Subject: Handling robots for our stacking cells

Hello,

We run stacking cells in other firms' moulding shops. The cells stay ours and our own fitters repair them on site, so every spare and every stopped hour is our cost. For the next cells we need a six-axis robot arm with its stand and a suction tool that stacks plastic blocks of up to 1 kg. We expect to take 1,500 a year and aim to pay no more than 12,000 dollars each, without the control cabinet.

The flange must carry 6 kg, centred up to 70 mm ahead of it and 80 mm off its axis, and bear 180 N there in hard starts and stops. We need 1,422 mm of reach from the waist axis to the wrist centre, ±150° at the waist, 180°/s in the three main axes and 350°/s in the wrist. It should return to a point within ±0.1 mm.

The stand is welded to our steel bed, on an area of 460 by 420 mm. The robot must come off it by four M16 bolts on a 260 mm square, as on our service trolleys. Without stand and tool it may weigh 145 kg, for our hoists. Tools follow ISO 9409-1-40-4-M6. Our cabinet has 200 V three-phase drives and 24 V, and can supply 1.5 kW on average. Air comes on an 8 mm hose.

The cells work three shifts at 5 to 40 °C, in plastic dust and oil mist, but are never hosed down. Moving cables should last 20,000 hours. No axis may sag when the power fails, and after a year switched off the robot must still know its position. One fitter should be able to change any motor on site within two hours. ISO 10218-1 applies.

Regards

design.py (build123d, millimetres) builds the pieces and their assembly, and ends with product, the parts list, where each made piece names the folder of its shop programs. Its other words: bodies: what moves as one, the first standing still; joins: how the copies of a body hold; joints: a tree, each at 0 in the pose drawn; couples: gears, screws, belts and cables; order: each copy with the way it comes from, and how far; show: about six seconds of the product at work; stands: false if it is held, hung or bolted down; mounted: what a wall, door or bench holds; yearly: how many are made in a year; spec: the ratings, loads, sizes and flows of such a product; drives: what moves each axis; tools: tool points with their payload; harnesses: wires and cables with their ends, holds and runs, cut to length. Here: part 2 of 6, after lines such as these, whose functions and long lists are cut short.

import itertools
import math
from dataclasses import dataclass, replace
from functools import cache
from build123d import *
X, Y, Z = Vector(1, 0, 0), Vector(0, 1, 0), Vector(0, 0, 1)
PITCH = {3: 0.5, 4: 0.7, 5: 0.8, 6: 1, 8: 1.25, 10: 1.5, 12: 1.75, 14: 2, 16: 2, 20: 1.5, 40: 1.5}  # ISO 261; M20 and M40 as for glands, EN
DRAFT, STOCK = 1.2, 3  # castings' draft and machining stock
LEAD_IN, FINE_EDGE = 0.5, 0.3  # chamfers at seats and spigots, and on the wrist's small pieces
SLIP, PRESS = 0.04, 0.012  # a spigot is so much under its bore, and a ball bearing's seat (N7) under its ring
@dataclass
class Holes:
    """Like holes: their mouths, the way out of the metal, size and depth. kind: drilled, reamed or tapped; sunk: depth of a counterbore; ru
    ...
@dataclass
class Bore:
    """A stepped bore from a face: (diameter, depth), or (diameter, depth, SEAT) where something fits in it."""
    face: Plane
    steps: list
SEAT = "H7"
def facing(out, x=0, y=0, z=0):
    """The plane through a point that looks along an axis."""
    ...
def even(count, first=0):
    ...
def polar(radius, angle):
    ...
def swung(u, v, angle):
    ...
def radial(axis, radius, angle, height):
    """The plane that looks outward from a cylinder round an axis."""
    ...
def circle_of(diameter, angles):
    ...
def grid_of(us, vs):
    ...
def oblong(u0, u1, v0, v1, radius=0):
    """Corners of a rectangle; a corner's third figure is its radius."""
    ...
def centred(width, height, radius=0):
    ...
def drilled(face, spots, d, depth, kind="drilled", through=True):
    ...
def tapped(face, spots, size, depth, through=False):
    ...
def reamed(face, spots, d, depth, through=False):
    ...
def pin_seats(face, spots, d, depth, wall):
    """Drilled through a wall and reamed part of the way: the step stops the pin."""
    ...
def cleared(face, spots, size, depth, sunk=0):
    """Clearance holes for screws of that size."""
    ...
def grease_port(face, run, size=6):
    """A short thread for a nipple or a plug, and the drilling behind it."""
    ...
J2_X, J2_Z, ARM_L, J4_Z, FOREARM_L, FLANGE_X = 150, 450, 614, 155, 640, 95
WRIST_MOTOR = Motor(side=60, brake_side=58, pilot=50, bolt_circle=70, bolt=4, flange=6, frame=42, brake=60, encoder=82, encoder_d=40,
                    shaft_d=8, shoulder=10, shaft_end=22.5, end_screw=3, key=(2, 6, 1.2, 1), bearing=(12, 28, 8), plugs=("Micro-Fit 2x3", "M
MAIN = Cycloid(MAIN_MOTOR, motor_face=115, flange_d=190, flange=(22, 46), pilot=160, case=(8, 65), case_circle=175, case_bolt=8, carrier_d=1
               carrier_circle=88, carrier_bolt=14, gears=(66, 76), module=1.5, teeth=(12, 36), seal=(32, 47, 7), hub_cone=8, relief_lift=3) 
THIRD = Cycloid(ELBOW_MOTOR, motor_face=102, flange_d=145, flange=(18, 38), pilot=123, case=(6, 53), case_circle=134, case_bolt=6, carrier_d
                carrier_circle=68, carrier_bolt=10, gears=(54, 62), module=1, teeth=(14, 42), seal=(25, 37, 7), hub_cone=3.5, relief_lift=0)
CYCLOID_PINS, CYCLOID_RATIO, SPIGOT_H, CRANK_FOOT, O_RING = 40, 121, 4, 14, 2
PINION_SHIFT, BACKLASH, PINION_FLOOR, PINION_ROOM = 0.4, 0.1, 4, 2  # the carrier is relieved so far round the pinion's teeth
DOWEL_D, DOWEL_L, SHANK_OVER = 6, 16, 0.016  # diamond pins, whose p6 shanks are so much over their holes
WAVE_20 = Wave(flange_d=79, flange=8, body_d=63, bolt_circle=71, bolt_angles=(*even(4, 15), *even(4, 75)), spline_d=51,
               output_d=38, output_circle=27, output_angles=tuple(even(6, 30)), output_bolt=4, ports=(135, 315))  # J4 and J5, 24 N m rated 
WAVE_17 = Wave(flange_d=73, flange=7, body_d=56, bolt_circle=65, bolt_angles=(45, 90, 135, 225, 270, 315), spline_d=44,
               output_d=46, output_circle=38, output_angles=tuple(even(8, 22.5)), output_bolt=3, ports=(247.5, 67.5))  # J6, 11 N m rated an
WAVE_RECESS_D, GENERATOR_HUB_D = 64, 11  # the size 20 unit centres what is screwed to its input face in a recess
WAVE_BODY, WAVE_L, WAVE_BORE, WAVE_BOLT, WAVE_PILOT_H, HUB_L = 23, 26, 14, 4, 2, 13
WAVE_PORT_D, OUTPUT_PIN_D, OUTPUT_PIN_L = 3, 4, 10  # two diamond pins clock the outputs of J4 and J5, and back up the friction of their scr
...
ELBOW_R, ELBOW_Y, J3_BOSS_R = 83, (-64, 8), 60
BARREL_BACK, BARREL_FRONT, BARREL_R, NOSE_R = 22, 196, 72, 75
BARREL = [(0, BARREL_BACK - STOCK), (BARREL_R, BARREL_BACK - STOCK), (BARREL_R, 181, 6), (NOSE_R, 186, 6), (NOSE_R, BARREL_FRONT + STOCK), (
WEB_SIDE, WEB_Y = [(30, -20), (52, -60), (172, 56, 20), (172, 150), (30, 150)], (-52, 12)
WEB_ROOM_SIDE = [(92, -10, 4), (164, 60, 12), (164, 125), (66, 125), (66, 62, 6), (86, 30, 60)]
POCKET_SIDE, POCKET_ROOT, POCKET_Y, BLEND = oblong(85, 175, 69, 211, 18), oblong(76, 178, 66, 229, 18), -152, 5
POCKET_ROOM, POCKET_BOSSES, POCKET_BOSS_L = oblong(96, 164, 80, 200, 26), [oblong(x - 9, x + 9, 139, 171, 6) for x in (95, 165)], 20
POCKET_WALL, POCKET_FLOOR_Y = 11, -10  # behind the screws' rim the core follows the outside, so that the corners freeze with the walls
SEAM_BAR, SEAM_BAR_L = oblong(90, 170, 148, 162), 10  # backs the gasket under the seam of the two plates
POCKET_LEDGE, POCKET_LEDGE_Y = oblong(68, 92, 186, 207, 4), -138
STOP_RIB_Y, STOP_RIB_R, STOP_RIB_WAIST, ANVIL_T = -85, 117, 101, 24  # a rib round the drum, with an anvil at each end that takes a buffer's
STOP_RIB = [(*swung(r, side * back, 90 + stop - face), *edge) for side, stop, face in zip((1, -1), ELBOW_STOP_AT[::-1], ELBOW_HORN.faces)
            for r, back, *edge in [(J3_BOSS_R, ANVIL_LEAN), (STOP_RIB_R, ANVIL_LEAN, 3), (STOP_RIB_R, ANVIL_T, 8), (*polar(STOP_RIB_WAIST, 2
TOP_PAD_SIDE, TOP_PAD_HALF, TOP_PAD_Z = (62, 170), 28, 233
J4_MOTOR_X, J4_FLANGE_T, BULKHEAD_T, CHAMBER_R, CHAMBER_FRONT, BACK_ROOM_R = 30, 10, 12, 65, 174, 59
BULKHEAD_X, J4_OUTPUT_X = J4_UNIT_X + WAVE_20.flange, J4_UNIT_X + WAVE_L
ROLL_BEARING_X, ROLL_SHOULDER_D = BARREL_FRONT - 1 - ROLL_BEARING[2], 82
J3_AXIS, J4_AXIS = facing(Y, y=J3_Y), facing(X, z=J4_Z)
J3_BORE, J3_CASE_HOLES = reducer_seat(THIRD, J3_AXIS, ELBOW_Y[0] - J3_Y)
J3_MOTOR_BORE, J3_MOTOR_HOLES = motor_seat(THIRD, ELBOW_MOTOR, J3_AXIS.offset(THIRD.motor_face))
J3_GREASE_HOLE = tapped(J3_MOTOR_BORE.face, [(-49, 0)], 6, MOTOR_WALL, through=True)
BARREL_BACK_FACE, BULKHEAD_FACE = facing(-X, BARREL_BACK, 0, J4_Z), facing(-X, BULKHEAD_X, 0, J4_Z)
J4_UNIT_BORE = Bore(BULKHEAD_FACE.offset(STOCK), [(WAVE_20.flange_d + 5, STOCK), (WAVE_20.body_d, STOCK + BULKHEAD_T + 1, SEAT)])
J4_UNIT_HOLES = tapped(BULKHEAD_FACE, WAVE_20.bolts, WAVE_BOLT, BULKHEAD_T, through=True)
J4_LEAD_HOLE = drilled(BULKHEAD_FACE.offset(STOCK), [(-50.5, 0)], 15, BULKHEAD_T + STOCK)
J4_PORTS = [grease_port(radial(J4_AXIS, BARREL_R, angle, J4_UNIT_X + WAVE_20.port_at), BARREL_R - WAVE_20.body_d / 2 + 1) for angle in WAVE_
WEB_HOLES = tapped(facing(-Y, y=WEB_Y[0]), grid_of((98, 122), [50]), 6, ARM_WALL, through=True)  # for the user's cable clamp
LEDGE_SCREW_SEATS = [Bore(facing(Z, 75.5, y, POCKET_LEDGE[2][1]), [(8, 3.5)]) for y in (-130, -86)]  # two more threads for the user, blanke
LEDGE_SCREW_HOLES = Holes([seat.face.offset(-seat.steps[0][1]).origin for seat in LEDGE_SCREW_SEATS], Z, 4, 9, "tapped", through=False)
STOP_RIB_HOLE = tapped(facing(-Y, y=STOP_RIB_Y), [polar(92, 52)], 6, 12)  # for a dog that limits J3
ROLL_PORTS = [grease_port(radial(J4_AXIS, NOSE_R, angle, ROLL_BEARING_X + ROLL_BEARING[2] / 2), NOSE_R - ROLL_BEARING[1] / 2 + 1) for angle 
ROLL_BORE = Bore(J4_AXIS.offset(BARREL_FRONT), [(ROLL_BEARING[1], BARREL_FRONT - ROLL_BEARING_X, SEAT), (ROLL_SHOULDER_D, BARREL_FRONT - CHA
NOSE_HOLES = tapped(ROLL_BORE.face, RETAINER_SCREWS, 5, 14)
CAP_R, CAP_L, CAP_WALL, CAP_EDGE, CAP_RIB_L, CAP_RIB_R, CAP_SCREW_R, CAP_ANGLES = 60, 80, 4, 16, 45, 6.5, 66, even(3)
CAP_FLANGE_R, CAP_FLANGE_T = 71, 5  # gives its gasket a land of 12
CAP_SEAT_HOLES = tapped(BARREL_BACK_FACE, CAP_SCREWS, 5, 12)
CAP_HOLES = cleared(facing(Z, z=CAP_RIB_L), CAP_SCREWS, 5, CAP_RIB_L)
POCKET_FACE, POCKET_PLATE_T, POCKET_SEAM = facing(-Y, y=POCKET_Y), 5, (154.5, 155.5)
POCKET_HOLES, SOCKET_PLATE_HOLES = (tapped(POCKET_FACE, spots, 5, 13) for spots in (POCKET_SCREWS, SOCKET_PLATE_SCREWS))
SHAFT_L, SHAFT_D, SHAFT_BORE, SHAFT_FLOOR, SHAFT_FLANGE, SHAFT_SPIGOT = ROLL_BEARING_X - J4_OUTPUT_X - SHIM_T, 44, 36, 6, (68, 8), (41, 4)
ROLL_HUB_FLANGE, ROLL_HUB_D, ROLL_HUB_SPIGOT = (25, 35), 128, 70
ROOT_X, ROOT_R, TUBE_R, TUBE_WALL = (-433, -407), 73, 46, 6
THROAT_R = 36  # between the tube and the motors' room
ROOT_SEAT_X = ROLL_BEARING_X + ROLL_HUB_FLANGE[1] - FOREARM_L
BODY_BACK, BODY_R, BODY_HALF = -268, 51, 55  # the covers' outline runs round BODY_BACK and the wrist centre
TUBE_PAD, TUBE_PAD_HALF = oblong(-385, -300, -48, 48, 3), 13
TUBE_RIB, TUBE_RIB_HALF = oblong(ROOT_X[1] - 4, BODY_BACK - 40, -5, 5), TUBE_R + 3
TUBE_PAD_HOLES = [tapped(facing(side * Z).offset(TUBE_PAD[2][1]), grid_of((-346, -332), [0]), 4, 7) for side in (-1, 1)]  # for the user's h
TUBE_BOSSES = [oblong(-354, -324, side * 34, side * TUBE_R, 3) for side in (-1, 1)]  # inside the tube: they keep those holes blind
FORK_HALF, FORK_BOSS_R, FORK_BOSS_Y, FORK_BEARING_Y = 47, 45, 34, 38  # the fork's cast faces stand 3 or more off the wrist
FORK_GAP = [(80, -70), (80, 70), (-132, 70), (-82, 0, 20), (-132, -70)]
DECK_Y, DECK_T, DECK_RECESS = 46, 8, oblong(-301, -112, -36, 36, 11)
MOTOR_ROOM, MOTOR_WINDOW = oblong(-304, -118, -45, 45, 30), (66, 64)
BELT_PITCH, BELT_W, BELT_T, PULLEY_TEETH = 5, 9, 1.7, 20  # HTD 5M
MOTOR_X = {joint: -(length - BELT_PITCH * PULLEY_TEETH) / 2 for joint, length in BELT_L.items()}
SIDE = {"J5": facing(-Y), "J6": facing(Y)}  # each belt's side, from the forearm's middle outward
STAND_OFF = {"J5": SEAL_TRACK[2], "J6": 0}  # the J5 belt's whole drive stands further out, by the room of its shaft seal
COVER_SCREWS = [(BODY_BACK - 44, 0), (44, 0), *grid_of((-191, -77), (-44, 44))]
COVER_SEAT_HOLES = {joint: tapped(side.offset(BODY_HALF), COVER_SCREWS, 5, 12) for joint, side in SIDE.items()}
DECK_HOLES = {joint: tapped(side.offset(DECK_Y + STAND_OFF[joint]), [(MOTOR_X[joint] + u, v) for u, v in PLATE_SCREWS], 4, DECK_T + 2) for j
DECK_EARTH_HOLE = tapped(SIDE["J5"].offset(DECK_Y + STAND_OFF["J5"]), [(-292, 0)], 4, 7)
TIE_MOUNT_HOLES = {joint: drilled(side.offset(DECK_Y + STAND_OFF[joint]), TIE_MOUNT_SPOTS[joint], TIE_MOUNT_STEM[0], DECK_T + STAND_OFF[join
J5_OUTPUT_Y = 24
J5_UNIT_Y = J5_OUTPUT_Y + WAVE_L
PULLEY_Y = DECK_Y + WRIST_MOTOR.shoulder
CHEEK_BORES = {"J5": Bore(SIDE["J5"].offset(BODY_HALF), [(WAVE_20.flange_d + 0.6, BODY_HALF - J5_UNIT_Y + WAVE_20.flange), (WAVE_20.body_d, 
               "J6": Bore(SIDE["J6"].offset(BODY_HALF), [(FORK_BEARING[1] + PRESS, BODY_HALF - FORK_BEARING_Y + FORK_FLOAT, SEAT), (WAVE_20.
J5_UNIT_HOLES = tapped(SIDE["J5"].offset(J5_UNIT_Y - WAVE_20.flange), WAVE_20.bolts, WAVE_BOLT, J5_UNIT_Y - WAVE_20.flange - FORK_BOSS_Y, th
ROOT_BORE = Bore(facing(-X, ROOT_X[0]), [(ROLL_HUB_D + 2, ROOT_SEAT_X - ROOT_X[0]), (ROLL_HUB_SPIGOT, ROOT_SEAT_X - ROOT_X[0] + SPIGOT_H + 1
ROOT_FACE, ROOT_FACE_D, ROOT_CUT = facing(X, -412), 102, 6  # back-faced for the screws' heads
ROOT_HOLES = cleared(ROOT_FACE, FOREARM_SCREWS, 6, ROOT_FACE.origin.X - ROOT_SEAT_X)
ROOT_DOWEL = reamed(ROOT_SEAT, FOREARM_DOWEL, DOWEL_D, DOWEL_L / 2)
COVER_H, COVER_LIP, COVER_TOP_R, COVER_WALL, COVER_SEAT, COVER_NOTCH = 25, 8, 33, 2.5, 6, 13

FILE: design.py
COVER_HOLES = cleared(facing(Z, z=COVER_SEAT), COVER_SCREWS, 5, COVER_SEAT)

# Belt drives
PULLEY_TIP_D, PULLEY_FLANGE_D, PULLEY_FLANGE, PULLEY_HUB_D, PULLEY_DISC_T = 30.7, 36, (2, 3.2), 12, 1.5
GROOVE_R, GROOVE_DEPTH, TOOTH_TIP_R = 1.65, 2.2, 0.5  # HTD 5M: round grooves that flare into rounded tips
GROOVE_AT = PULLEY_TIP_D / 2 - GROOVE_DEPTH + GROOVE_R
BELT_Y = PULLEY_Y + (PULLEY_FLANGE[1] + HUB_L - BELT_W) / 2
END_WASHER, END_SCREW = (3.2, 11, 1), (WRIST_MOTOR.end_screw, 8)
J5_CAP_T, J5_CAP_STEP, J5_CAP_HUB = 4, (62, 6), (28, 9.5)
J5_CAP_HOLES = cleared(facing(Z, z=J5_CAP_T), WAVE_20.bolts, WAVE_BOLT, J5_CAP_T)
J5_PORTS = tapped(facing(Z, z=J5_CAP_STEP[1]), circle_of(52, even(2, 90)), 6, J5_CAP_STEP[1], through=True)  # grease inlet and vent, under the side cover
SHAFT_END_Y, END_THREAD = DECK_Y + WRIST_MOTOR.shaft_end, 8
J5_SHAFT_FROM, J5_SHIM_Y = J5_OUTPUT_Y - PILOT_BEARING[2], J5_UNIT_Y - HUB_L - INPUT_SHIM[2]
J5_COLLAR = (GENERATOR_HUB_D, J5_SHIM_Y - 2.5, J5_SHIM_Y)
J5_SHAFT_KEYS, J5_SHAFT_END = (J5_UNIT_Y - HUB_L / 2, PULLEY_Y + STAND_OFF["J5"] + HUB_L / 2), SHAFT_END_Y + STAND_OFF["J5"]
MITRE_MODULE, MITRE_TEETH, MITRE_FACE, MITRE_HUB = 1.5, 18, 5.5, (11, 20)
MITRE_SHAFT_FROM = MITRE_HUB[0] + 0.5
MITRE_BEARING_YS = (MITRE_HUB[1], PULLEY_Y - THRUST_RING[2] - MITRE_BEARING[2])
MITRE_COLLAR = (MITRE_SEAL[0], MITRE_BEARING_YS[0] + MITRE_BEARING[2], MITRE_BEARING_YS[1])  # each end screw clamps its hub and one inner ring against it
END_PLAY = 0.05  # the outer bearing's seat is so much deeper, so that collar and shoulders do not strain the bearings
MITRE_SHAFT_KEYS = (sum(MITRE_HUB) / 2 + 0.2, PULLEY_Y + HUB_L / 2)
OUTER_END_HOLE, J5_END_HOLE = (tapped(facing(Z, z=z), [(0, 0)], WRIST_MOTOR.end_screw, END_THREAD) for z in (SHAFT_END_Y, J5_SHAFT_END))
INNER_END_HOLE = tapped(facing(-Z, z=MITRE_SHAFT_FROM), [(0, 0)], WRIST_MOTOR.end_screw, END_THREAD)

# ---------------------------------------------------------------- wrist, about the wrist centre
WRIST_R, WRIST_HALF, WRIST_NOSE_R, WRIST_NOSE_X, NOSE_END = 42, 30, 44, (47, 60), 89
WRIST_NECK, WRIST_RIB, WRIST_SWING_D = 28, 10, 2 * FORK_BOSS_R + 5
CROSS_BORE_D, CROSS_FLOOR_Y, SLEEVE_D, SLEEVE_FLANGE = 36, 17, 32, (52, 50, 55.5)  # the flange is screwed to its floor, and stops short of the reducer
J6_AXIS = facing(X)
J6_UNIT_X = PULLEY_Y
J6_OUTPUT_X = J6_UNIT_X + WAVE_L
TRUNNION_SCREWS, TRUNNION_FLANGE_D = circle_of(45, even(6, 30)), 70
WRIST_DATUM_D = PILOT_BEARING[1] - 2  # bored through the floor in line with the trunnion's seat: the reducer's side is centred on it
WRIST_OUTPUT_BORE = Bore(SIDE["J5"].offset(WRIST_HALF), [(WAVE_20.body_d + 3, WRIST_HALF - J5_OUTPUT_Y - WAVE_PILOT_H), (WAVE_20.output_d, WRIST_HALF - J5_OUTPUT_Y, SEAT),
                                                          (PILOT_BEARING[1] - PRESS, WRIST_HALF - J5_SHAFT_FROM, SEAT), (WRIST_DATUM_D, WRIST_HALF - CROSS_FLOOR_Y + 1)])
WRIST_CROSS_BORE = Bore(SIDE["J6"].offset(WRIST_HALF), [(CROSS_BORE_D, WRIST_HALF - MITRE_HUB[1] + 1, SEAT), (CROSS_BORE_D - 0.5, WRIST_HALF + CROSS_FLOOR_Y)])
WRIST_NOSE_BORE = Bore(J6_AXIS.offset(WRIST_NOSE_X[1]), [(WAVE_17.flange_d, WRIST_NOSE_X[1] - J6_UNIT_X, SEAT), (SLEEVE_FLANGE[0] + 1, WRIST_NOSE_X[1] - SLEEVE_FLANGE[1]),
                                                         (SLEEVE_D, WRIST_NOSE_X[1] - 7, SEAT)])
WRIST_OUTPUT_HOLES = cleared(facing(Y, y=-CROSS_FLOOR_Y), WAVE_20.output_bolts, WAVE_20.output_bolt, J5_OUTPUT_Y - CROSS_FLOOR_Y, sunk=2)
WRIST_OUTPUT_SEAT = SIDE["J5"].offset(J5_OUTPUT_Y)
WRIST_PIN_HOLES = pin_seats(WRIST_OUTPUT_SEAT, WAVE_20.output_pins, OUTPUT_PIN_D, OUTPUT_PIN_SEAT, J5_OUTPUT_Y - CROSS_FLOOR_Y)
SLEEVE_SCREWS = circle_of(42, even(3, 90))
WRIST_SLEEVE_HOLES = tapped(J6_AXIS.offset(SLEEVE_FLANGE[1]), SLEEVE_SCREWS, 3, 7)
SLEEVE_HOLES = cleared(facing(Z, z=SLEEVE_FLANGE[2]), SLEEVE_SCREWS, 3, SLEEVE_FLANGE[2] - SLEEVE_FLANGE[1], sunk=3.2)
MITRE_PORTS = [grease_port(facing(side * Z, 14).offset(WRIST_R - 1), WRIST_R - SLEEVE_D / 2) for side in (1, -1)]
WRIST_TRUNNION_HOLES = tapped(WRIST_CROSS_BORE.face, TRUNNION_SCREWS, 4, 10)
WRIST_NOSE_HOLES = tapped(J6_AXIS.offset(J6_UNIT_X), WAVE_17.bolts, WAVE_BOLT, 11)
TRUNNION_HOLES = cleared(facing(Z, z=PULLEY_Y), TRUNNION_SCREWS, 4, PULLEY_Y - WRIST_HALF, sunk=4.5)
NOSE_WEB_X, FLANGE_SEAL_X = (J6_UNIT_X + WAVE_17.flange, 72), NOSE_END - FLANGE_SEAL[2]
NOSE_RING_HOLES = cleared(facing(Z, z=NOSE_WEB_X[1]), WAVE_17.bolts, WAVE_BOLT, NOSE_WEB_X[1] - NOSE_WEB_X[0])
J6_PORTS = [grease_port(radial(Plane.XY, WRIST_NOSE_R, angle, J6_UNIT_X + WAVE_17.port_at), WRIST_NOSE_R - WAVE_17.body_d / 2) for angle in WAVE_17.ports]

# Tool flange to ISO 9409-1-40-4-M6
FLANGE_SPIGOT, FLANGE_RECESS, FLANGE_BOLTS, FLANGE_PIN = (50, 5), (25, 6), circle_of(40, even(4, 45)), circle_of(40, [0])
FLANGE_FACE, FLANGE_T = facing(Z, z=FLANGE_X), FLANGE_X - J6_OUTPUT_X
FLANGE_THREADS = tapped(FLANGE_FACE, FLANGE_BOLTS, 6, 8)
FLANGE_DOWEL = reamed(FLANGE_FACE, FLANGE_PIN, DOWEL_D, DOWEL_L / 2)
FLANGE_HOLES = cleared(FLANGE_FACE, WAVE_17.output_bolts, WAVE_17.output_bolt, FLANGE_T, sunk=7)

# ---------------------------------------------------------------- tool, from the flange's face, hose guides and valve box
TOOL_PLATE_SIDE, TOOL_PLATE_T, TOOL_PLATE_CORNER, TOOL_POST_SIDE, TOOL_POST_L = 75, 18, 12, 36, 32  # the clipped corners pass through the fork at every angle of J6
TOOL_PLATE = [(*swung(TOOL_PLATE_SIDE / 2, side * (TOOL_PLATE_SIDE / 2 - TOOL_PLATE_CORNER), angle), 2) for angle in even(4) for side in (-1, 1)]
TOOL_POST = centred(TOOL_POST_SIDE, TOOL_POST_SIDE, 2)
POST_SCREWS = [(0, -12), (0, 12)]
TOOL_PLATE_HOLES = cleared(facing(Z, z=TOOL_PLATE_T), FLANGE_BOLTS, 6, TOOL_PLATE_T, sunk=8.5)
TOOL_PLATE_THREADS = tapped(facing(Z, z=TOOL_PLATE_T), POST_SCREWS, 4, 11)
TOOL_PLATE_DOWEL = reamed(facing(-Z), FLANGE_PIN, DOWEL_D, DOWEL_L / 2 + 1)
POST_HOLES = cleared(facing(Z, z=TOOL_POST_L), POST_SCREWS, 4, TOOL_POST_L, sunk=22)
POST_AIR_WAY = drilled(facing(Z, z=TOOL_POST_L), [(0, 0)], 5, TOOL_POST_L)
POST_RING = 6  # the O-ring that seals the air way against the rotary union
POST_RING_SEAT = Bore(facing(-Z), [(POST_RING + 2 * O_RING + 0.2, 0.75 * O_RING)])
POST_CUP_THREAD = tapped(facing(Z, z=TOOL_POST_L), [(0, 0)], 6, 9)
SWIVEL_L, SWIVEL_HUB_D, SWIVEL_RING_D, SWIVEL_COLLAR = 16, 32, 42, 1.5  # the rotary union under the post: the torque arm keeps its ring with the wrist while J6 turns
SWIVEL_PORT = facing(X, 23, 0, SWIVEL_L / 2)
TORQUE_ARM_T, TORQUE_ARM_W, TORQUE_ARM_SPAN, TORQUE_ARM_L = 2, 24, (36, 48), 38  # an angle on the nose ring, whose fork reaches past the tool plate to the ring's pin
TORQUE_PIN_D, TORQUE_PIN_R, TORQUE_FORK, TORQUE_ARM_SCREWS = 4, 52, (4.4, 8), grid_of([-40], (-7.5, 7.5))
TORQUE_ARM_HOLES = tapped(facing(Z, z=NOSE_END), TORQUE_ARM_SCREWS, 3, 7)
CUP_D, CUP_L = 30, 22  # holds about 45 N, for the light blocks that this tool stacks
HOSE_D, HOSE_BORE, FITTING_REACH, VALVE_CABLE_D = 8, 5, 18, 6
FITTING_MOUTH = facing(X, FITTING_REACH, 0, 11)

GUIDE_T, GUIDE_W, GUIDE_BEND = 2, 12, 4
GUIDE_REACH, GUIDE_EYE, GUIDE_GAP, GUIDE_LEAN, GUIDE_SPACER = 34, (20, 28), 4, 110, (5.3, 10, 30)  # the eyes stand outside the swing of tool plate and torque arm

VALVE_BOX = facing(Z, 118, 0, TOP_PAD_Z)
VALVE_BOX_SIZE, VALVE_BOX_T, VALVE_BOX_BEND, TRAY_T = (130, 108, 84), 1.2, 1.2, 8
TRAY_SIZE = (VALVE_BOX_SIZE[0] - 4, VALVE_BOX_SIZE[1] - 2 * VALVE_BOX_T)
TRAY_SCREWS, LID_SCREW_XS, TRAY_HOSE_SLOT = grid_of((-38, 38), (-20, 20)), (-26, 16), oblong(24, 70, 33, 47, 5)
TOP_PAD_HOLES = tapped(VALVE_BOX, TRAY_SCREWS, 5, 10)
EJECTOR_AT, EJECTOR_SIZE, EJECTOR_EARS = (-26, 40), (64, 20, 50), [(-2, -15), (24, -15)]
EJECTOR_PORTS = {"air": facing(-Y, -24, -16, 8), "valve": facing(-Y, -24, -16, 22), "vacuum": facing(X, 38, 0, 7)}
LID_NOTCH, LID_CORNER, GUARD_T = oblong(-58, -42, -10, 37, 7), VALVE_BOX_T + VALVE_BOX_BEND + 0.1, 1.5  # the notch passes supply hose and cable
TRAY_HOLES = cleared(facing(Z, z=TRAY_T), TRAY_SCREWS, 5, TRAY_T)
TRAY_EJECTOR_HOLES = tapped(facing(Z, z=TRAY_T), [(EJECTOR_AT[0] + u, EJECTOR_AT[1] + v) for u, v in EJECTOR_EARS], 4, TRAY_T, through=True)
TRAY_LID_HOLES = {side: tapped(facing(side * Y, 0, side * TRAY_SIZE[1] / 2, TRAY_T / 2), [(x, 0) for x in LID_SCREW_XS], 4, 9) for side in (-1, 1)}

# ---------------------------------------------------------------- what holds and guides the harness
BRACKET_T, BRACKET_W, BRACKET_BEND, BRACKET_FOOT, BRACKET_H, BRACKET_L, TIE_X = 1.5, 12, 1.5, 11, 11, 40, 30  # a Z of strip: the bundle is tied onto its tongue
LOOP_L, LOOP_R, LOOP_TIE, LOOP_SPAN = 575, 116, 135, 184  # the waist's two rolling loops: their length and radius, the angle of the ties each side of the front, and that of both legs together
LOOP_SCREWS = [swung(LOOP_R, -side * TIE_X, side * LOOP_TIE) for side in (-1, 1)]
FLOOR_HOLES = tapped(facing(-Z), LOOP_SCREWS, 5, FLOOR_Z, through=True)
RING_HOLES = tapped(facing(-Z, z=RING_Z[0]), LOOP_SCREWS, 5, 11)
HOOD_BRACKET, HOOD_BRACKET_LEAN = (-22, -252), -40
HOOD_BRACKET_HOLE = tapped(HOOD_SEATS[1], [HOOD_BRACKET], 5, 11)
COIL_TIE, COIL_TIE_R, COIL_R, COIL_TURNS, COIL_END = 56, 45, 51, -2.75, 55  # the wrist's leads round the roll shaft
CLIP_BORE, CLIP_W, CLIP_T, CLIP_REACH = 11.5, 8, 2, 12
CLIP_FACE = Plane((0, SHAFT_D / 2, COIL_END + CLIP_REACH), x_dir=Z, z_dir=Y)
CLIP_HOLE = tapped(CLIP_FACE, [(0, 0)], 4, (SHAFT_D - SHAFT_BORE) / 2 + 0.5, through=True)
ARM_CLIPS = [Plane((x, ARM_OUT + y, z), x_dir=(x, y), z_dir=(y, -x)) for x, y in [polar(CLIP_REACH, DRAFT)] for z in (160, 395)]  # for the valve's cable, on the drafted outer side of the arm
HOOD_CLIP = facing(Z, 51, 280, HOOD_DEPTH)
ARM_CLIP_HOLES = Holes([face.origin for face in ARM_CLIPS], ARM_CLIPS[0].z_dir, 4, ARM_WALL, "tapped", run=12)
HOOD_CLIP_HOLE = tapped(HOOD_CLIP, [(0, 0)], 4, HOOD_WALL, through=True)
COIL_SCREW = swung(COIL_TIE_R, TIE_X, COIL_TIE)
COIL_HOLE = tapped(BULKHEAD_FACE.offset(STOCK), [(COIL_SCREW[0], -COIL_SCREW[1])], 5, BULKHEAD_T + STOCK, through=True)
COIL_DRIVER_HOLE = drilled(ROLL_BORE.face, [COIL_SCREW], 11, BARREL_FRONT - CHAMBER_FRONT + 1)  # for that screw and its driver; the retainer covers it
BUSH_WALL, BUSH_L, BUSH_BARB = 1.5, 7, 0.4
LEAD_GLAND_D, LEAD_GLAND_L, LEAD_D, J2_LEAD_D = 44, 6, 9, 10.5  # split glands, closed round the leads of J1, J2 and J3 once their plugs are through the wall
J4_LEAD_D, HUB_BUSH = 8.5, (10.5, SHAFT_BORE, 14)  # slit bushes grip the J4 motor's leads in the bulkhead, and the wrist's in the roll hub
J1_LEAD_HOLE = tapped(facing(Z, z=COLLAR_TOP), [(-109, 24)], GLAND_THREAD, COLLAR_TOP - CABLE_TUNNEL[2][1] + CABLE_TUNNEL[2][2], through=True)
J3_LEAD_HOLE = tapped(facing(Y, y=WEB_Y[1]), [(112, -52)], GLAND_THREAD, ARM_WALL, through=True)


# ================================================================ features that many pieces share
def outline(corners):
    """A sketch through corners (u, v) or (u, v, radius)."""
    with BuildSketch() as sketch:
        Polygon(*[corner[:2] for corner in corners], align=None)
        for u, v, radius in (corner for corner in corners if corner[2:] and corner[2]):
            fillet(sketch.vertices().sort_by_distance((u, v, 0))[0], radius)
    return sketch.sketch


def discs(spots, diameter):
    with BuildSketch() as sketch:
        with Locations(*spots):
            Circle(diameter / 2)
    return sketch.sketch


def stadium(u0, u1, radius):
    with BuildSketch() as sketch:
        with Locations(((u0 + u1) / 2, 0)):
            SlotCenterToCenter(u1 - u0, 2 * radius)
    return sketch.sketch


def hexagon(across_flats):
    return outline(circle_of(across_flats / math.cos(math.radians(30)), even(6)))


def prism(sketch, plane, start, end, mode=Mode.ADD):
    """Extrudes a sketch between two heights over a plane."""
    return extrude(plane.offset(start) * sketch, end - start, dir=plane.z_dir, mode=mode)


def spin(profile, axis=Plane.XY, mode=Mode.ADD):
    """Revolves corners (radius, height) about a plane's normal."""
    return revolve(axis.location * (Plane.XZ * outline(profile)), Axis(axis.origin, axis.z_dir), mode=mode)


def tube(bore, outside, start, end):
    """The profile of a ring, from its diameters."""
    return [(bore / 2, start), (outside / 2, start), (outside / 2, end), (bore / 2, end)]


def drafted(sketch, parting, below, above, edge=0, draft=DRAFT):
    """A solid that narrows both ways from a parting plane, with its far edges rounded."""
    with BuildPart() as solid:
        for height in filter(None, (below, above)):
            with BuildPart(mode=Mode.PRIVATE) as half:
                extrude(sketch, abs(height), taper=draft)
                if edge:
                    fillet(half.faces().sort_by(Axis.Z)[-1].edges(), edge)
            add(half.part if height > 0 else half.part.mirror(Plane.XY))
    return solid.part.moved(parting.location)


def across(sketch, span, edge=0):
    """A side view (x, z), drafted from the middle plane out to the two y of span."""
    return drafted(sketch, Plane.XZ, -span[1], -span[0], edge)


def rounded_block(corners, plane, start, end, edge):
    with BuildPart() as block:
        prism(outline(corners), plane, start, end)
        fillet([e for face in block.faces().filter_by(plane) for e in face.edges()], edge)
    return block.part


def stepped(outside, inside=(), edge=LEAD_IN, drilled_d=0):
    """A turned profile from rows (diameter, from, to), both lists rising, with its outer corners chamfered, but for those of a drilled hole."""
    ends = [(0, outside[-1][2]), (0, outside[0][1])]
    corners = [(d / 2, h) for d, *span in outside for h in span] + ([(d / 2, h) for d, *span in inside for h in span][::-1] or ends)
    profile = []
    for before, here, after in zip(corners[-1:] + corners, corners, corners[1:] + corners[:1]):
        back, on = Vector(before) - Vector(here), Vector(after) - Vector(here)
        size = min(edge, round(0.4 * min(back.length, on.length), 1))
        if 2 * here[0] > drilled_d and on.cross(back).Z > 0 and size:
            profile += [tuple(Vector(here) + way.normalized() * size)[:2] for way in (back, on)]
        else:
            profile.append(here)
    return profile


def bore_profile(bore):
    """A stepped bore's section, with a lead-in at each seat."""
    profile, top = [(0, 0)], 0
    for diameter, depth, *seat in bore.steps:
        profile += [(diameter / 2 + LEAD_IN, -top), (diameter / 2, -top - LEAD_IN)] if seat else [(diameter / 2, -top)]
        profile.append((diameter / 2, -depth))
        top = depth
    return profile + [(0, -top)]


def cut_bores(*bores):
    for bore in bores:
        spin(bore_profile(bore), bore.face, Mode.SUBTRACT)


def pilot_of(holes):
    """Diameter and full depth of the drill that makes or opens these holes."""
    if holes.kind == "tapped":
        return round(holes.d - PITCH[holes.d] + 0.01, 1), holes.run or holes.depth + (0 if holes.through else 3 * PITCH[holes.d])
    if holes.kind == "reamed":
        return holes.d - 0.2, holes.run or holes.depth + (0 if holes.through else 1)
    return holes.d, holes.depth


def cut_holes(*patterns):
    for holes in patterns:
        drill, deep = pilot_of(holes)
        mouth = [(holes.sunk_d / 2, 0), (holes.sunk_d / 2, -holes.sunk)] if holes.sunk else []
        below = [(drill / 2, -holes.depth), (drill / 2, -deep)] if deep > holes.depth else []
        point = 0 if holes.through else drill / 2 * math.tan(math.radians(20))
        with BuildPart() as cutter:
            spin([(0, 0), *mouth, (holes.d / 2, -holes.sunk), (holes.d / 2, -holes.depth), *below, (0, -deep - point)])
        add([cutter.part.moved(Plane(at, z_dir=holes.out).location) for at in holes.at], mode=Mode.SUBTRACT)


def skim(sketch, face, stock=2 * STOCK):
    """Takes the stock off a face."""
    prism(sketch, face, 0, stock, Mode.SUBTRACT)


def gear_room(unit, mouth):
    """The cast hollow behind a cycloidal reducer, with stock on its seats."""
    wide, narrow, end = unit.flange_d / 2 - STOCK, unit.pilot / 2 - STOCK, unit.motor_face - MOTOR_WALL
    return [(0, mouth), (wide, mouth), (wide - 1, unit.flange[1] - STOCK, 2), (narrow, unit.flange[1] - STOCK, 2), (narrow - 2, end, 4), (0, end)]

def tooth_flank(module, teeth, shift, play):
    """(radius, half angle in degrees) up one flank of a 20 degree involute tooth, from root to tip."""
    pressure, pitch_r = math.radians(20), module * teeth / 2
    base_r, root_r, tip_r = pitch_r * math.cos(pressure), pitch_r - module * (1.25 - shift), pitch_r + module * (1 + shift)
    at_base = (module * (math.pi / 2 + 2 * shift * math.tan(pressure)) - play) / (2 * pitch_r) + math.tan(pressure) - pressure
    start = max(base_r, root_r)
    radii = [root_r] * (root_r < base_r) + [start + (tip_r - start) * share for share in (0, 0.4, 1)]
    rolls = [math.acos(min(1, base_r / radius)) for radius in radii]
    return [(radius, math.degrees(at_base - math.tan(roll) + roll)) for radius, roll in zip(radii, rolls)]


def gear_outline(module, teeth, shift):
    """A spur gear with a tooth on +x."""
    flank = tooth_flank(module, teeth, shift, BACKLASH)
    with BuildSketch() as sketch:
        with BuildLine():
            for angle in even(teeth):
                rising, falling = ([polar(radius, angle + side * half) for radius, half in flank] for side in (-1, 1))
                for points in (rising, falling):
                    ThreePointArc(*points[-3:])
                    if len(points) > 3:
                        Line(*points[:2])
                Line(rising[-1], falling[-1])
                Line(falling[0], polar(flank[0][0], angle + 360 / teeth - flank[0][1]))
        make_face()
    return sketch.sketch


def key_plane(motor, height):
    """The floor of a key seat on +x of a shaft."""
    return Plane((motor.shaft_d / 2 - motor.key[2], 0, height), x_dir=Z, z_dir=X)


def cut_key_seat(motor, height):
    width, length = motor.key[:2]
    prism(stadium((width - length) / 2, (length - width) / 2, width / 2), key_plane(motor, height), 0, width, Mode.SUBTRACT)


def cut_keyway(motor, start, end):
    prism(outline(oblong(0, motor.shaft_d / 2 + motor.key[3], -motor.key[0] / 2, motor.key[0] / 2)), Plane.XY, start, end, Mode.SUBTRACT)


# ================================================================ castings: the outer body, the cored room, then the machining
CAST_RIM = facing(Z, z=-STOCK)


@cache
def base_body():
    lean = math.tan(math.radians(DRAFT))
    top = DRUM_TOP + STOCK
    with BuildPart() as body:
        spin([(0, FOOT_H - 1), (FOOT_SIDE / 2 - 0.5, FOOT_H - 1), (FOOT_SIDE / 2 - 0.5, FOOT_H), (DRUM_R, FOOT_H, 3), (DRUM_R - (top - FOOT_H) * lean, top), (0, top)], Plane.XY)
        add(drafted(outline(BOX_PLAN), facing(Z, z=FOOT_H), BOX_Z[0] - FOOT_H, BOX_Z[1] - FOOT_H))
        fillet([e for e in body.edges().filter_by_position(Axis.Z, BOX_Z[1] - 0.1, BOX_Z[1] + 0.1) if abs(e.center().Y) > 90], 5)
        for pad in BOX_PADS:
            add(drafted(outline(pad), facing(Z, z=BOX_Z[1] - 1), 0, BOX_PAD_TOP - BOX_Z[1] + 1, edge=2, draft=5))
        add(drafted(outline(oblong(-FOOT_SIDE / 2, FOOT_SIDE / 2, -FOOT_SIDE / 2, FOOT_SIDE / 2, FOOT_CORNER)), facing(Z, z=FOOT_H), -FOOT_H - STOCK, 0))
        add(drafted(outline(DATUM_PADS), facing(Z, z=FOOT_H), -FOOT_H - STOCK, 0))
        spin([(0, -STOCK), (PEDESTAL_POCKET_R + 2, -STOCK), (PEDESTAL_POCKET_R, PEDESTAL_UNDER - STOCK, 3), (0, PEDESTAL_UNDER - STOCK)], mode=Mode.SUBTRACT)
        prism(outline(OUTLET_RIB), Plane.XY, -STOCK, PEDESTAL_UNDER)
    return body.part


@cache
def base_room():
    """The ring in which the harness rolls, and the inside of the connector box."""
    inside, top = DRUM_R - DRUM_WALL, DRUM_TOP + STOCK
    with BuildPart() as room:
        spin([(0, PEDESTAL_TOP + STOCK), (PEDESTAL_R, PEDESTAL_TOP + STOCK), (PEDESTAL_R + 2, FLOOR_Z, 5), (inside, FLOOR_Z, 5), (inside - 3, top), (0, top)])
        prism(outline(BOX_ROOM_PLAN), Plane.XY, *BOX_ROOM_Z)
        prism(outline(OUTLET_SWELL), Plane.YZ, 0, DRUM_R, Mode.SUBTRACT)
        add(drafted(outline(EARTH_PAD), facing(Z, z=FLOOR_Z), 0, EARTH_PAD_TOP - FLOOR_Z, edge=2, draft=5), mode=Mode.SUBTRACT)
    return room.part


def make_base():
    with BuildPart() as base:
        add(base_body())
        add(base_room(), mode=Mode.SUBTRACT)
        for face in (facing(-Z), facing(Z, z=DRUM_TOP), PANEL):
            split(bisect_by=face, keep=Keep.BOTTOM)
        skim(discs([(0, 0)], 2 * PEDESTAL_R + 6), J1_AXIS)
        for x, y in DRAIN_GROOVES:
            prism(Pos(0, y) * stadium(-FOOT_SIDE / 2 - DRAIN_GROOVE_W, x, DRAIN_GROOVE_W / 2), Plane.XY, 0, DRAIN_GROOVE_H, Mode.SUBTRACT)
        cut_bores(PEDESTAL_BORE, PEDESTAL_RING_SEAT, *PEDESTAL_SEATS, *ANCHOR_SEATS, *FLOOR_EARTH_SEATS)
        cut_holes(ANCHOR_HOLES, LOCATING_HOLES, PEDESTAL_HOLES, PEDESTAL_DOWEL, JACK_HOLES, DRAIN_HOLES, J1_STOP_HOLES, BOX_HOLES, FLOOR_HOLES)
        cut_holes(OUTLET_WAY, OUTLET_PORT, FLOOR_EARTH_HOLES, GROUND_HOLE, BOX_PORT_HOLES, BOX_COVER_HOLES, REAR_LIFT_RELIEF)
    return base.part


def neck_side_view():
    """The shoulder's drum, and the neck that runs off it at a tangent."""
    reach = Vector(J2_X, J2_Z) - Vector(NECK_FOOT)
    slope = math.degrees(math.atan2(reach.Y, reach.X) - math.asin(SHOULDER_R / reach.length))
    front = Vector(J2_X, J2_Z) + Vector(polar(SHOULDER_R, slope - 90))
    back = (NECK_BACK, J2_Z - math.sqrt(SHOULDER_R ** 2 - (J2_X - NECK_BACK) ** 2))
    with BuildSketch() as sketch:
        with BuildLine():
            Polyline(back, (NECK_BACK, NECK_FOOT[1]), NECK_FOOT, front)
            ThreePointArc(front, (J2_X, J2_Z + SHOULDER_R), back)
        make_face()
        fillet(sketch.vertices().sort_by_distance(back)[0], SHOULDER_EDGE)
    return sketch.sketch


def turret_neck():
    with BuildPart() as neck:
        add(drafted(neck_side_view(), facing(-Y, y=TURRET_PARTING), TURRET_PARTING - 110, TURRET_PARTING - SHOULDER_Y[0]))
        prism(outline(NECK_FRONT_VIEW), Plane.YZ, 0, 2 * J2_X, Mode.INTERSECT)
        rim = [e for e in neck.edges() if e.center().X > NECK_BACK + 20 and e.bounding_box().size.Z > 1 and e.center().Z > COLLAR_TOP]
        fillet([e for e in rim if e.bounding_box().min.Y > SHOULDER_Y[1] - 1], SHOULDER_EDGE)
        fillet([e for e in neck.edges() if e.center().X > NECK_BACK + 20 and e.center().Z > COLLAR_TOP and e.center().Y < SHOULDER_Y[0] + 0.1], 3)
    return neck.part


@cache
def turret_body():
    with BuildPart() as body:
        spin(TURRET_FOOT)
        add(turret_neck())
        for side in (-1, 1):
            flat = oblong(-RING_R, COLLAR_FRONT, side * (SIDE_Y - 2), side * RING_R)
            prism(outline(flat), Plane.XY, RING_Z[1], J2_Z, Mode.SUBTRACT)
            prism(outline(HOOD_SIDE), Plane.XZ, -side * (SIDE_Y - SIDE_WALL), -side * (SIDE_Y + STOCK))
        add(rounded_block(RIB_SIDE, Plane.XZ, -RIB_Y[1], -RIB_Y[0], 3))
        prism(outline(HOOD_SIDE) & outline(oblong(NECK_BACK, J2_X, COLLAR_TOP, J2_Z)), Plane.XZ, -SIDE_Y, 0)
        add(drafted(outline(LEDGE_SIDE), Plane.XZ, -LEDGE_HALF, LEDGE_HALF, edge=4, draft=CORE_DRAFT))
        add(rounded_block(LEDGE_BLOCK, Plane.XY, LEDGE_Z[0] + 5, LEDGE_BLOCK_TOP, 3))
        add(drafted(outline(WAIST_LUG), facing(Z, z=RING_Z[0] + 5), WAIST_LUG_Z - RING_Z[0] - 5, 0, draft=CORE_DRAFT))
        add(shoulder_stop())
        add(drafted(Rot(0, 0, DRUM_LUG_AT) * outline(DRUM_LUG), facing(-Y, J2_X, TURRET_PARTING, J2_Z), -DRUM_LUG_HALF, DRUM_LUG_HALF, edge=1, draft=3))
        add(drafted(outline(J2_PAD), J2_AXIS.offset(SHOULDER_Y[1] - J2_Y), 0, MAIN.motor_face + STOCK + J2_Y - SHOULDER_Y[1], draft=3))
    return body.part


def shoulder_stop():
    """The block that overhangs the lower arm's hub."""
    face = facing(-Y, J2_X, TURRET_PARTING, J2_Z)
    with BuildPart() as stop:
        add(drafted(outline(SHOULDER_STOP), face, 0, TURRET_PARTING - SHOULDER_STOP_Y))
        spin([(0, 0), (SHOULDER_STOP_CLEAR, 0), (SHOULDER_STOP_CLEAR + 2, 80), (0, 80)], face, Mode.SUBTRACT)
    return stop.part


def neck_rooms():
    return [rounded_block(side_view, Plane.XZ, -span[1], -span[0], 3) for side_view, span in ((NECK_ROOM_SIDE, NECK_ROOM_Y), (FLARE_ROOM_SIDE, FLARE_ROOM_Y))]


def tunnel_room(end=SIDE_Y + STOCK):
    """Leads the harness up through the ring, and out through a window into each hood."""
    with BuildPart() as room:
        spin(CABLE_TUNNEL)
        prism(outline(TUNNEL_PLAN), Plane.XY, 0, COLLAR_TOP, Mode.INTERSECT)
        for side in (-1, 1):
            prism(outline(TUNNEL_WINDOW), Plane.XZ, side * (SIDE_Y - SIDE_WALL - 4), side * end)
    return room.part


def bay_room():
    """The well of the J1 drive, the motor's bay and the hollow neck."""
    with BuildPart() as room:
        spin(TURRET_WELL)
        prism(outline(MOTOR_BAY), Plane.XY, RING_Z[0], BAY_TOP)
        add(neck_rooms())
    return room.part


def front_window():
    with BuildPart() as window:
        add(drafted(outline(FRONT_WINDOW), facing(X, COLLAR_R + 1), FRONT_WINDOW_X - COLLAR_R - 1, 0))
    return window.part


@cache
def turret_casting():
    with BuildPart() as casting:
        add(turret_body())
        add([bay_room(), tunnel_room(), front_window()], mode=Mode.SUBTRACT)
        spin(gear_room(MAIN, SHOULDER_Y[0] - J2_Y), J2_AXIS, Mode.SUBTRACT)
    return casting.part


def make_turret():
    with BuildPart() as turret:
        add(turret_casting())
        skim(discs([(0, 0)], 2 * SPIGOT_R + 2), J1_SEAT)
        skim(outline(J2_PAD), J2_MOTOR_BORE.face)
        for side in (-1, 1):
            prism(outline(HOOD_SIDE), Plane.XZ, side * SIDE_Y, side * (SIDE_Y + STOCK), Mode.SUBTRACT)
        cut_bores(J1_BORE, J2_BORE, J2_MOTOR_BORE)
        cut_holes(J1_CASE_HOLES, DOG_HOLES, J2_CASE_HOLES, J2_MOTOR_HOLES, J2_GREASE_HOLE, J2_DOG_HOLES, *HOOD_SEAT_HOLES.values(), RING_HOLES, HOOD_BRACKET_HOLE, HOOD_CLAMP_HOLES, J1_LEAD_HOLE)
        cut_holes(TOWER_HOLE, TOWER_THREAD, RIB_HOLES, RIB_BOLT_HOLE, LIFT_HOLES, COLLAR_HOLE)
    return turret.part


def hood_outlet(side):
    """The sloping face through which the cables leave a hood."""
    out, lean = Vector(polar(1, side * (HOOD_SLOPE - 90))), math.tan(math.radians(DRAFT))
    uphill = Z - out * lean
    return Plane(Vector(HOOD_OUTLET[0], -side * HOOD_OUTLET[1], -STOCK) + uphill * (HOOD_OUTLET_Y - SIDE_Y + STOCK), x_dir=uphill, z_dir=out + Z * lean)


def hood_holes(side):
    return cleared(facing(Z, z=HOOD_DEPTH), [(x, -side * z) for x, z in HOOD_SCREWS], 6, HOOD_DEPTH, sunk=HOOD_DEPTH - HOOD_GRIP)


def hood_cable_holes(side):
    """The right hood has the sleeve's mouth, a weep hole and a clip; the left takes the gland of the J2 motor's leads."""
    outlet = hood_outlet(side)
    if side < 0:
        return [drilled(outlet, [(0, 0)], HOOD_MOUTH_D, HOOD_WALL + 2), HOOD_WEEP_HOLE, HOOD_CLIP_HOLE]
    return [tapped(outlet, [(0, 0)], GLAND_THREAD, HOOD_WALL + 2, through=True)]


def handed(shape, side):
    return shape.mirror(Plane.XZ) if side > 0 else shape


def hood_form(inset, draft):
    """The hood's outside, or its inside if inset by the wall."""
    high, deep = HOOD_BEVEL
    with BuildSketch() as rim:
        add(outline(HOOD_SIDE))
        if inset:
            offset(amount=-inset)
    with BuildPart() as form:
        add(drafted(rim.sketch, CAST_RIM, 0, HOOD_DEPTH + STOCK - inset, HOOD_EDGE - inset, draft))
        split(bisect_by=facing((0, -deep, high), y=HOOD_SIDE[0][1] + high, z=HOOD_DEPTH).offset(-inset), keep=Keep.BOTTOM)
        if not inset:
            fillet(form.faces().sort_by(Axis((0, 0, 0), (0, -deep, high)))[-1].edges(), HOOD_WALL - 1)
    return form.part


def hood_body(side):
    return handed(hood_form(0, DRAFT), side)


def hood_room(side):
    with BuildPart() as room:
        add(hood_form(HOOD_WALL, 1.5))
        for spot, angle in zip(HOOD_SCREWS, HOOD_BOSS_WAYS):
            add(drafted(stadium(0, HOOD_BOSS_D, HOOD_BOSS_D / 2), facing(Z, *spot, HOOD_DEPTH).rotated((0, 0, angle)), -HOOD_DEPTH - STOCK, 0), mode=Mode.SUBTRACT)
    return handed(room.part, side)


def machined_hood(side):
    with BuildPart() as hood:
        add(hood_body(side))
        add(hood_room(side), mode=Mode.SUBTRACT)
        split(bisect_by=Plane.XY)
        cut_holes(hood_holes(side), *hood_cable_holes(side))
    return hood.part


def make_right_hood():
    return machined_hood(-1)


def make_left_hood():
    return machined_hood(1)


def arm_beam():
    """The beam, with the round-edged mouths of the harness's two windows."""
    with BuildPart() as beam:
        add(drafted(outline(ARM_FRONT_VIEW[::-1]), Plane.YZ, 0, 90))
        prism(outline(ARM_SIDE_VIEW), Plane.ZX, ARM_OUT - 10, 0, Mode.INTERSECT)
        fillet([e for e in beam.edges() if min(v.X for v in e.vertices()) > 40 and e.bounding_box().size.Z > 0.2], ARM_EDGE)
        for window in (LOWER_WINDOW, UPPER_WINDOW):
            prism(outline(window), Plane.ZX, ARM_OUT - 10, WINDOW_FLOOR, Mode.SUBTRACT)
            fillet([e for e in beam.edges(Select.NEW) if e.center().X > 0.1], WINDOW_EDGE)
        mirror(about=Plane.YZ)
    return beam.part


def elbow_horn():
    with BuildPart() as horn:
        spin(ELBOW_HORN_SECTION, ELBOW_HORN.axis)
        prism(outline(ELBOW_HORN.corners((70, 140))), ELBOW_HORN.axis, ELBOW_HORN_SECTION[0][1], BUFFER_D, Mode.INTERSECT)
    return horn.part


@cache
def arm_body():
    with BuildPart() as body:
        add(arm_beam())
        spin(LOWER_HUB, Plane((0, 0, 0), x_dir=-Z, z_dir=Y))
        spin(UPPER_HUB, Plane((0, 0, ARM_L), x_dir=Z, z_dir=Y))
        for reach, corners in ELBOW_BLOCK.items():
            add(drafted(outline(corners), Plane.YZ, reach, 0, edge=3))
        add(drafted(outline(MARK_PAD), facing(X, 60), 0, LOWER_HUB[1][0] - 62, edge=2, draft=3))
        add(drafted(outline(UPPER_MARK_PAD), facing(X, UPPER_MARK_X[0]), 0, UPPER_MARK_X[1] - UPPER_MARK_X[0], edge=2, draft=3))
        add(rounded_block(SHOULDER_HORN.corners(HORN_SPAN), SHOULDER_HORN.axis, -HORN_HALF, HORN_HALF, 1))
        add(elbow_horn())
    return body.part


def hub_boss():
    """It is left standing when the screws' seat is milled."""
    radius = HUB_BOSS_D / 2
    with BuildPart() as boss:
        spin([(0, 0), (radius, 0), (radius, STOCK), (radius - 0.5, HUB_BOSS_H, 3), (0, HUB_BOSS_H)], facing(-Y, 0, UPPER_RECESS[1], ARM_L))
    return boss.part


@cache
def arm_room():
    """The hollow of the beam, open at both ends through the windows, and the screws' recesses."""
    with BuildPart() as room:
        prism(outline(ARM_ROOM_FRONT_VIEW), Plane.YZ, -50, 50)
        prism(outline(ARM_ROOM_SIDE_VIEW), Plane.ZX, ARM_OUT, 0, Mode.INTERSECT)
        fillet([e for e in room.edges() if abs(e.center().X) > 1], ARM_ROOM_EDGE)
        for z, (radius, seat) in ((0, LOWER_RECESS), (ARM_L, UPPER_RECESS)):
            spin([(0, seat - STOCK), (radius, seat - STOCK, 3), (radius + 2, ARM_OUT - 10), (0, ARM_OUT - 10)], facing(Y, z=z))
        add(hub_boss(), mode=Mode.SUBTRACT)
    return room.part


def make_lower_arm():
    with BuildPart() as arm:
        add(arm_body())
        add(arm_room(), mode=Mode.SUBTRACT)
        for end in (LOWER_END, UPPER_END):
            cut_bores(end["inside"], end["outside"], end["ring"])
            cut_holes(end["screws"], end["dowel"], end["grease"])
        add(hub_boss())
        cut_bores(*ARM_EARTH_SEATS, HUB_SCREW_SEAT)
        cut_holes(CLAMP_HOLES, ARM_CLIP_HOLES, ARM_EARTH_HOLE, HUB_SCREW_HOLE, *BUFFER_HOLES)
    return arm.part


def pocket_form(inset=0):
    """The side pocket's outside, or its inside if inset by the wall."""
    sections = []
    for corners, out in ((POCKET_ROOT, 0), (POCKET_SIDE, STOCK - POCKET_Y)):
        with BuildSketch(Plane.XZ.offset(out)) as section:
            add(outline(corners))
            if inset:
                offset(amount=-inset)
        sections.append(section.sketch)
    with BuildPart() as form:
        loft(sections, ruled=True)
    return form.part


@cache
def elbow_body():
    boss_foot, boss_top = -J3_Y + 2, THIRD.motor_face + STOCK
    with BuildPart() as body:
        spin(BARREL, J4_AXIS)
        add(across(outline(WEB_SIDE), WEB_Y, edge=6))
        fillet(body.edges(Select.NEW), BLEND)
        add(across(discs([(0, 0)], 2 * ELBOW_R), ELBOW_Y, edge=5))
        add(across(outline(STOP_RIB) - discs([(0, 0)], 2 * ELBOW_R - 6), (STOP_RIB_Y, 0)))
        add(pocket_form())
        add(across(outline(POCKET_LEDGE), (POCKET_LEDGE_Y, 0)))
        add(across(outline(oblong(*TOP_PAD_SIDE, J4_Z, TOP_PAD_Z + STOCK, 2)), (-TOP_PAD_HALF, TOP_PAD_HALF)))
        spin([(0, boss_foot), (J3_BOSS_R + 8, boss_foot), (J3_BOSS_R, boss_top), (0, boss_top)], J3_AXIS)
        spin(gear_room(THIRD, ELBOW_Y[0] - J3_Y), J3_AXIS, Mode.SUBTRACT)
    return body.part


def barrel_room():
    """Motor room, bulkhead, and the chamber in which the wrist leads coil."""
    neck, mouth, chamber = WAVE_20.body_d / 2 - STOCK, ROLL_SHOULDER_D / 2 - STOCK, BULKHEAD_X + BULKHEAD_T
    with BuildPart() as room:
        spin([(0, BARREL_BACK - STOCK), (BACK_ROOM_R, BARREL_BACK - STOCK), (BACK_ROOM_R, BULKHEAD_X - STOCK), (neck, BULKHEAD_X - STOCK), (neck, chamber), (CHAMBER_R, chamber, 4),
              (CHAMBER_R, CHAMBER_FRONT, 8), (mouth, CHAMBER_FRONT), (mouth, BARREL_FRONT + STOCK), (0, BARREL_FRONT + STOCK)], J4_AXIS)
    return room.part


def pocket_room():
    """The side pocket and the hollow web."""
    with BuildPart() as room:
        add(pocket_form(POCKET_WALL))
        prism(outline(POCKET_ROOT), Plane.XZ, -POCKET_FLOOR_Y, -POCKET_Y - POCKET_BOSS_L, Mode.INTERSECT)
        fillet([e for face in room.faces().filter_by(Plane.XZ) for e in face.edges()], 3)
        prism(outline(POCKET_ROOM), Plane.XZ, -POCKET_FLOOR_Y, STOCK - POCKET_Y)
        prism(outline(SEAM_BAR), POCKET_FACE, -SEAM_BAR_L, STOCK, Mode.SUBTRACT)
        for boss in POCKET_BOSSES:
            prism(outline(boss), POCKET_FACE, -POCKET_BOSS_L, STOCK, Mode.SUBTRACT)
        add(rounded_block(WEB_ROOM_SIDE, Plane.XZ, ARM_WALL - WEB_Y[1], -WEB_Y[0] - ARM_WALL, 3))
    return room.part

def make_elbow_housing():
    with BuildPart() as housing:
        add(elbow_body())
        add([barrel_room(), pocket_room()], mode=Mode.SUBTRACT)
        for face in (ROLL_BORE.face, POCKET_FACE, VALVE_BOX):
            split(bisect_by=face, keep=Keep.BOTTOM)
        skim(discs([(0, 0)], 2 * BARREL_R + 1), BARREL_BACK_FACE)
        skim(discs([(0, 0)], 2 * J3_BOSS_R + 8), J3_MOTOR_BORE.face)
        cut_bores(J3_BORE, J3_MOTOR_BORE, J4_UNIT_BORE, ROLL_BORE, *LEDGE_SCREW_SEATS)
        cut_holes(J3_CASE_HOLES, J3_MOTOR_HOLES, J3_GREASE_HOLE, J3_LEAD_HOLE, J4_UNIT_HOLES, J4_LEAD_HOLE, COIL_HOLE, NOSE_HOLES, CAP_SEAT_HOLES, POCKET_HOLES, TOP_PAD_HOLES)
        cut_holes(SOCKET_PLATE_HOLES, COIL_DRIVER_HOLE, WEB_HOLES, LEDGE_SCREW_HOLES, STOP_RIB_HOLE, *J4_PORTS, *ROLL_PORTS)
    return housing.part


def cap_body():
    with BuildPart() as body:
        add(drafted(discs([(0, 0)], 2 * CAP_R), CAST_RIM, 0, CAP_L + STOCK, CAP_EDGE, draft=2))
        add(drafted(discs([(0, 0)], 2 * CAP_FLANGE_R), CAST_RIM, 0, CAP_FLANGE_T + STOCK, edge=2, draft=2))
        for angle in CAP_ANGLES:
            add(drafted(stadium(CAP_R - 8, CAP_SCREW_R, CAP_RIB_R), CAST_RIM.rotated((0, 0, angle)), 0, CAP_RIB_L + STOCK))
    return body.part


def cap_room():
    return drafted(discs([(0, 0)], 2 * (CAP_R - CAP_WALL)), CAST_RIM, 0, CAP_L + STOCK - CAP_WALL, CAP_EDGE - CAP_WALL, draft=2)


def make_motor_cap():
    with BuildPart() as cap:
        add(cap_body())
        add(cap_room(), mode=Mode.SUBTRACT)
        split(bisect_by=Plane.XY)
        cut_holes(CAP_HOLES)
    return cap.part


@cache
def forearm_body():
    back = ROOT_X[0] - STOCK
    with BuildPart() as body:
        spin([(0, back), (ROOT_R, back), (ROOT_R, ROOT_X[1] - 3, 8), (TUBE_R, ROOT_X[1], 5), (TUBE_R, BODY_BACK), (0, BODY_BACK)], Plane((0, 0, 0), x_dir=Z, z_dir=X))
        add(across(stadium(BODY_BACK, 0, BODY_R + 1), (-BODY_HALF - STOCK, BODY_HALF + STOCK)))
        add(across(outline(TUBE_PAD), (-TUBE_PAD_HALF, TUBE_PAD_HALF)))
        add(across(outline(TUBE_RIB), (-TUBE_RIB_HALF, TUBE_RIB_HALF), edge=2))
    return body.part


@cache
def forearm_room():
    """The tube's bore, and the room of the two wrist motors with a window on each side of each."""
    back, neck, bore = ROOT_X[0] - STOCK, ROLL_HUB_SPIGOT / 2 - STOCK, TUBE_R - TUBE_WALL
    with BuildPart() as room:
        add(rounded_block(MOTOR_ROOM, Plane.XZ, DECK_T - DECK_Y, DECK_Y - DECK_T, 4))
        spin([(0, back), (ROLL_HUB_D / 2 - STOCK, back), (ROLL_HUB_D / 2 - STOCK, ROOT_SEAT_X - STOCK), (neck, ROOT_SEAT_X - STOCK), (neck, ROOT_X[1] - 8), (bore, ROOT_X[1]),
              (bore, BODY_BACK - 60), (THROAT_R, BODY_BACK - 50), (THROAT_R, BODY_BACK), (0, BODY_BACK)], facing(X))
        for x in MOTOR_X.values():
            window = oblong(x - MOTOR_WINDOW[0] / 2, x + MOTOR_WINDOW[0] / 2, -MOTOR_WINDOW[1] / 2, MOTOR_WINDOW[1] / 2, 6)
            prism(outline(window), Plane.XZ, -BODY_HALF - STOCK, BODY_HALF + STOCK)
        for boss in TUBE_BOSSES:
            prism(outline(boss), Plane.XZ, -TUBE_R, TUBE_R, Mode.SUBTRACT)
    return room.part


@cache
def fork_room():
    with BuildPart() as room:
        prism(outline(FORK_GAP), Plane.XZ, -FORK_HALF, FORK_HALF)
        for side in SIDE.values():
            spin([(0, FORK_BOSS_Y), (FORK_BOSS_R, FORK_BOSS_Y, 3), (FORK_BOSS_R, FORK_HALF), (0, FORK_HALF)], side, Mode.SUBTRACT)
    return room.part


def make_forearm():
    with BuildPart() as forearm:
        add(forearm_body())
        add([forearm_room(), fork_room()], mode=Mode.SUBTRACT)
        split(bisect_by=ROOT_BORE.face, keep=Keep.BOTTOM)
        for joint, side in SIDE.items():
            skim(stadium(BODY_BACK, 0, BODY_R + 2), side.offset(BODY_HALF))
            prism(outline(DECK_RECESS), side, DECK_Y + STAND_OFF[joint], BODY_HALF, Mode.SUBTRACT)
            cut_bores(CHEEK_BORES[joint])
            cut_holes(COVER_SEAT_HOLES[joint], DECK_HOLES[joint], TIE_MOUNT_HOLES[joint])
        cut_bores(ROOT_BORE)
        spin(tube(ROOT_FACE_D, 2 * ROOT_R + 2, 0, ROOT_CUT), ROOT_FACE, Mode.SUBTRACT)
        cut_holes(J5_UNIT_HOLES, ROOT_HOLES, ROOT_DOWEL, DECK_EARTH_HOLE, *TUBE_PAD_HOLES)
    return forearm.part


def cover_form(inset):
    """The side cover's outside, or its inside if inset by the wall: a lip, a broad slope and a flat top."""
    half = [(0, 0), (BODY_R - inset, 0), (BODY_R - inset - 0.5, COVER_LIP - inset / 2, 6 - inset), (COVER_TOP_R - inset / 3, COVER_H - inset, 9 - inset), (0, COVER_H - inset)]
    with BuildPart() as form:
        section = Plane.YZ * outline(half[1:-1] + [(-c[0], *c[1:]) for c in half[-2:0:-1]])
        extrude(section, BODY_BACK, dir=X)
        for x, start in ((0, -Y), (BODY_BACK, Y)):
            revolve(Plane((x, 0, 0), x_dir=start, z_dir=start.cross(Z)) * outline(half), Axis((x, 0, 0), Z), 180)
    return form.part


def screw_notches(width, start, end, draft):
    """A slot from each cover screw out to the rim."""
    for x, y in COVER_SCREWS:
        out = Vector(x - min(max(x, BODY_BACK), 0), y)
        yield drafted(stadium(0, BODY_R, width / 2), Plane((x, y, end), x_dir=out, z_dir=Z), start - end, 0, draft=draft)


@cache
def cover_body():
    with BuildPart() as body:
        add(cover_form(0))
        add(list(screw_notches(COVER_NOTCH, COVER_SEAT, COVER_H, 3)), mode=Mode.SUBTRACT)
    return body.part


@cache
def cover_room():
    with BuildPart() as room:
        add(cover_form(COVER_WALL))
        add(list(screw_notches(COVER_NOTCH + 2 * COVER_WALL, -1, COVER_H, 3)), mode=Mode.SUBTRACT)
    return room.part


def make_side_cover():
    with BuildPart() as cover:
        add(cover_body())
        add(cover_room(), mode=Mode.SUBTRACT)
        cut_holes(COVER_HOLES)
    return cover.part
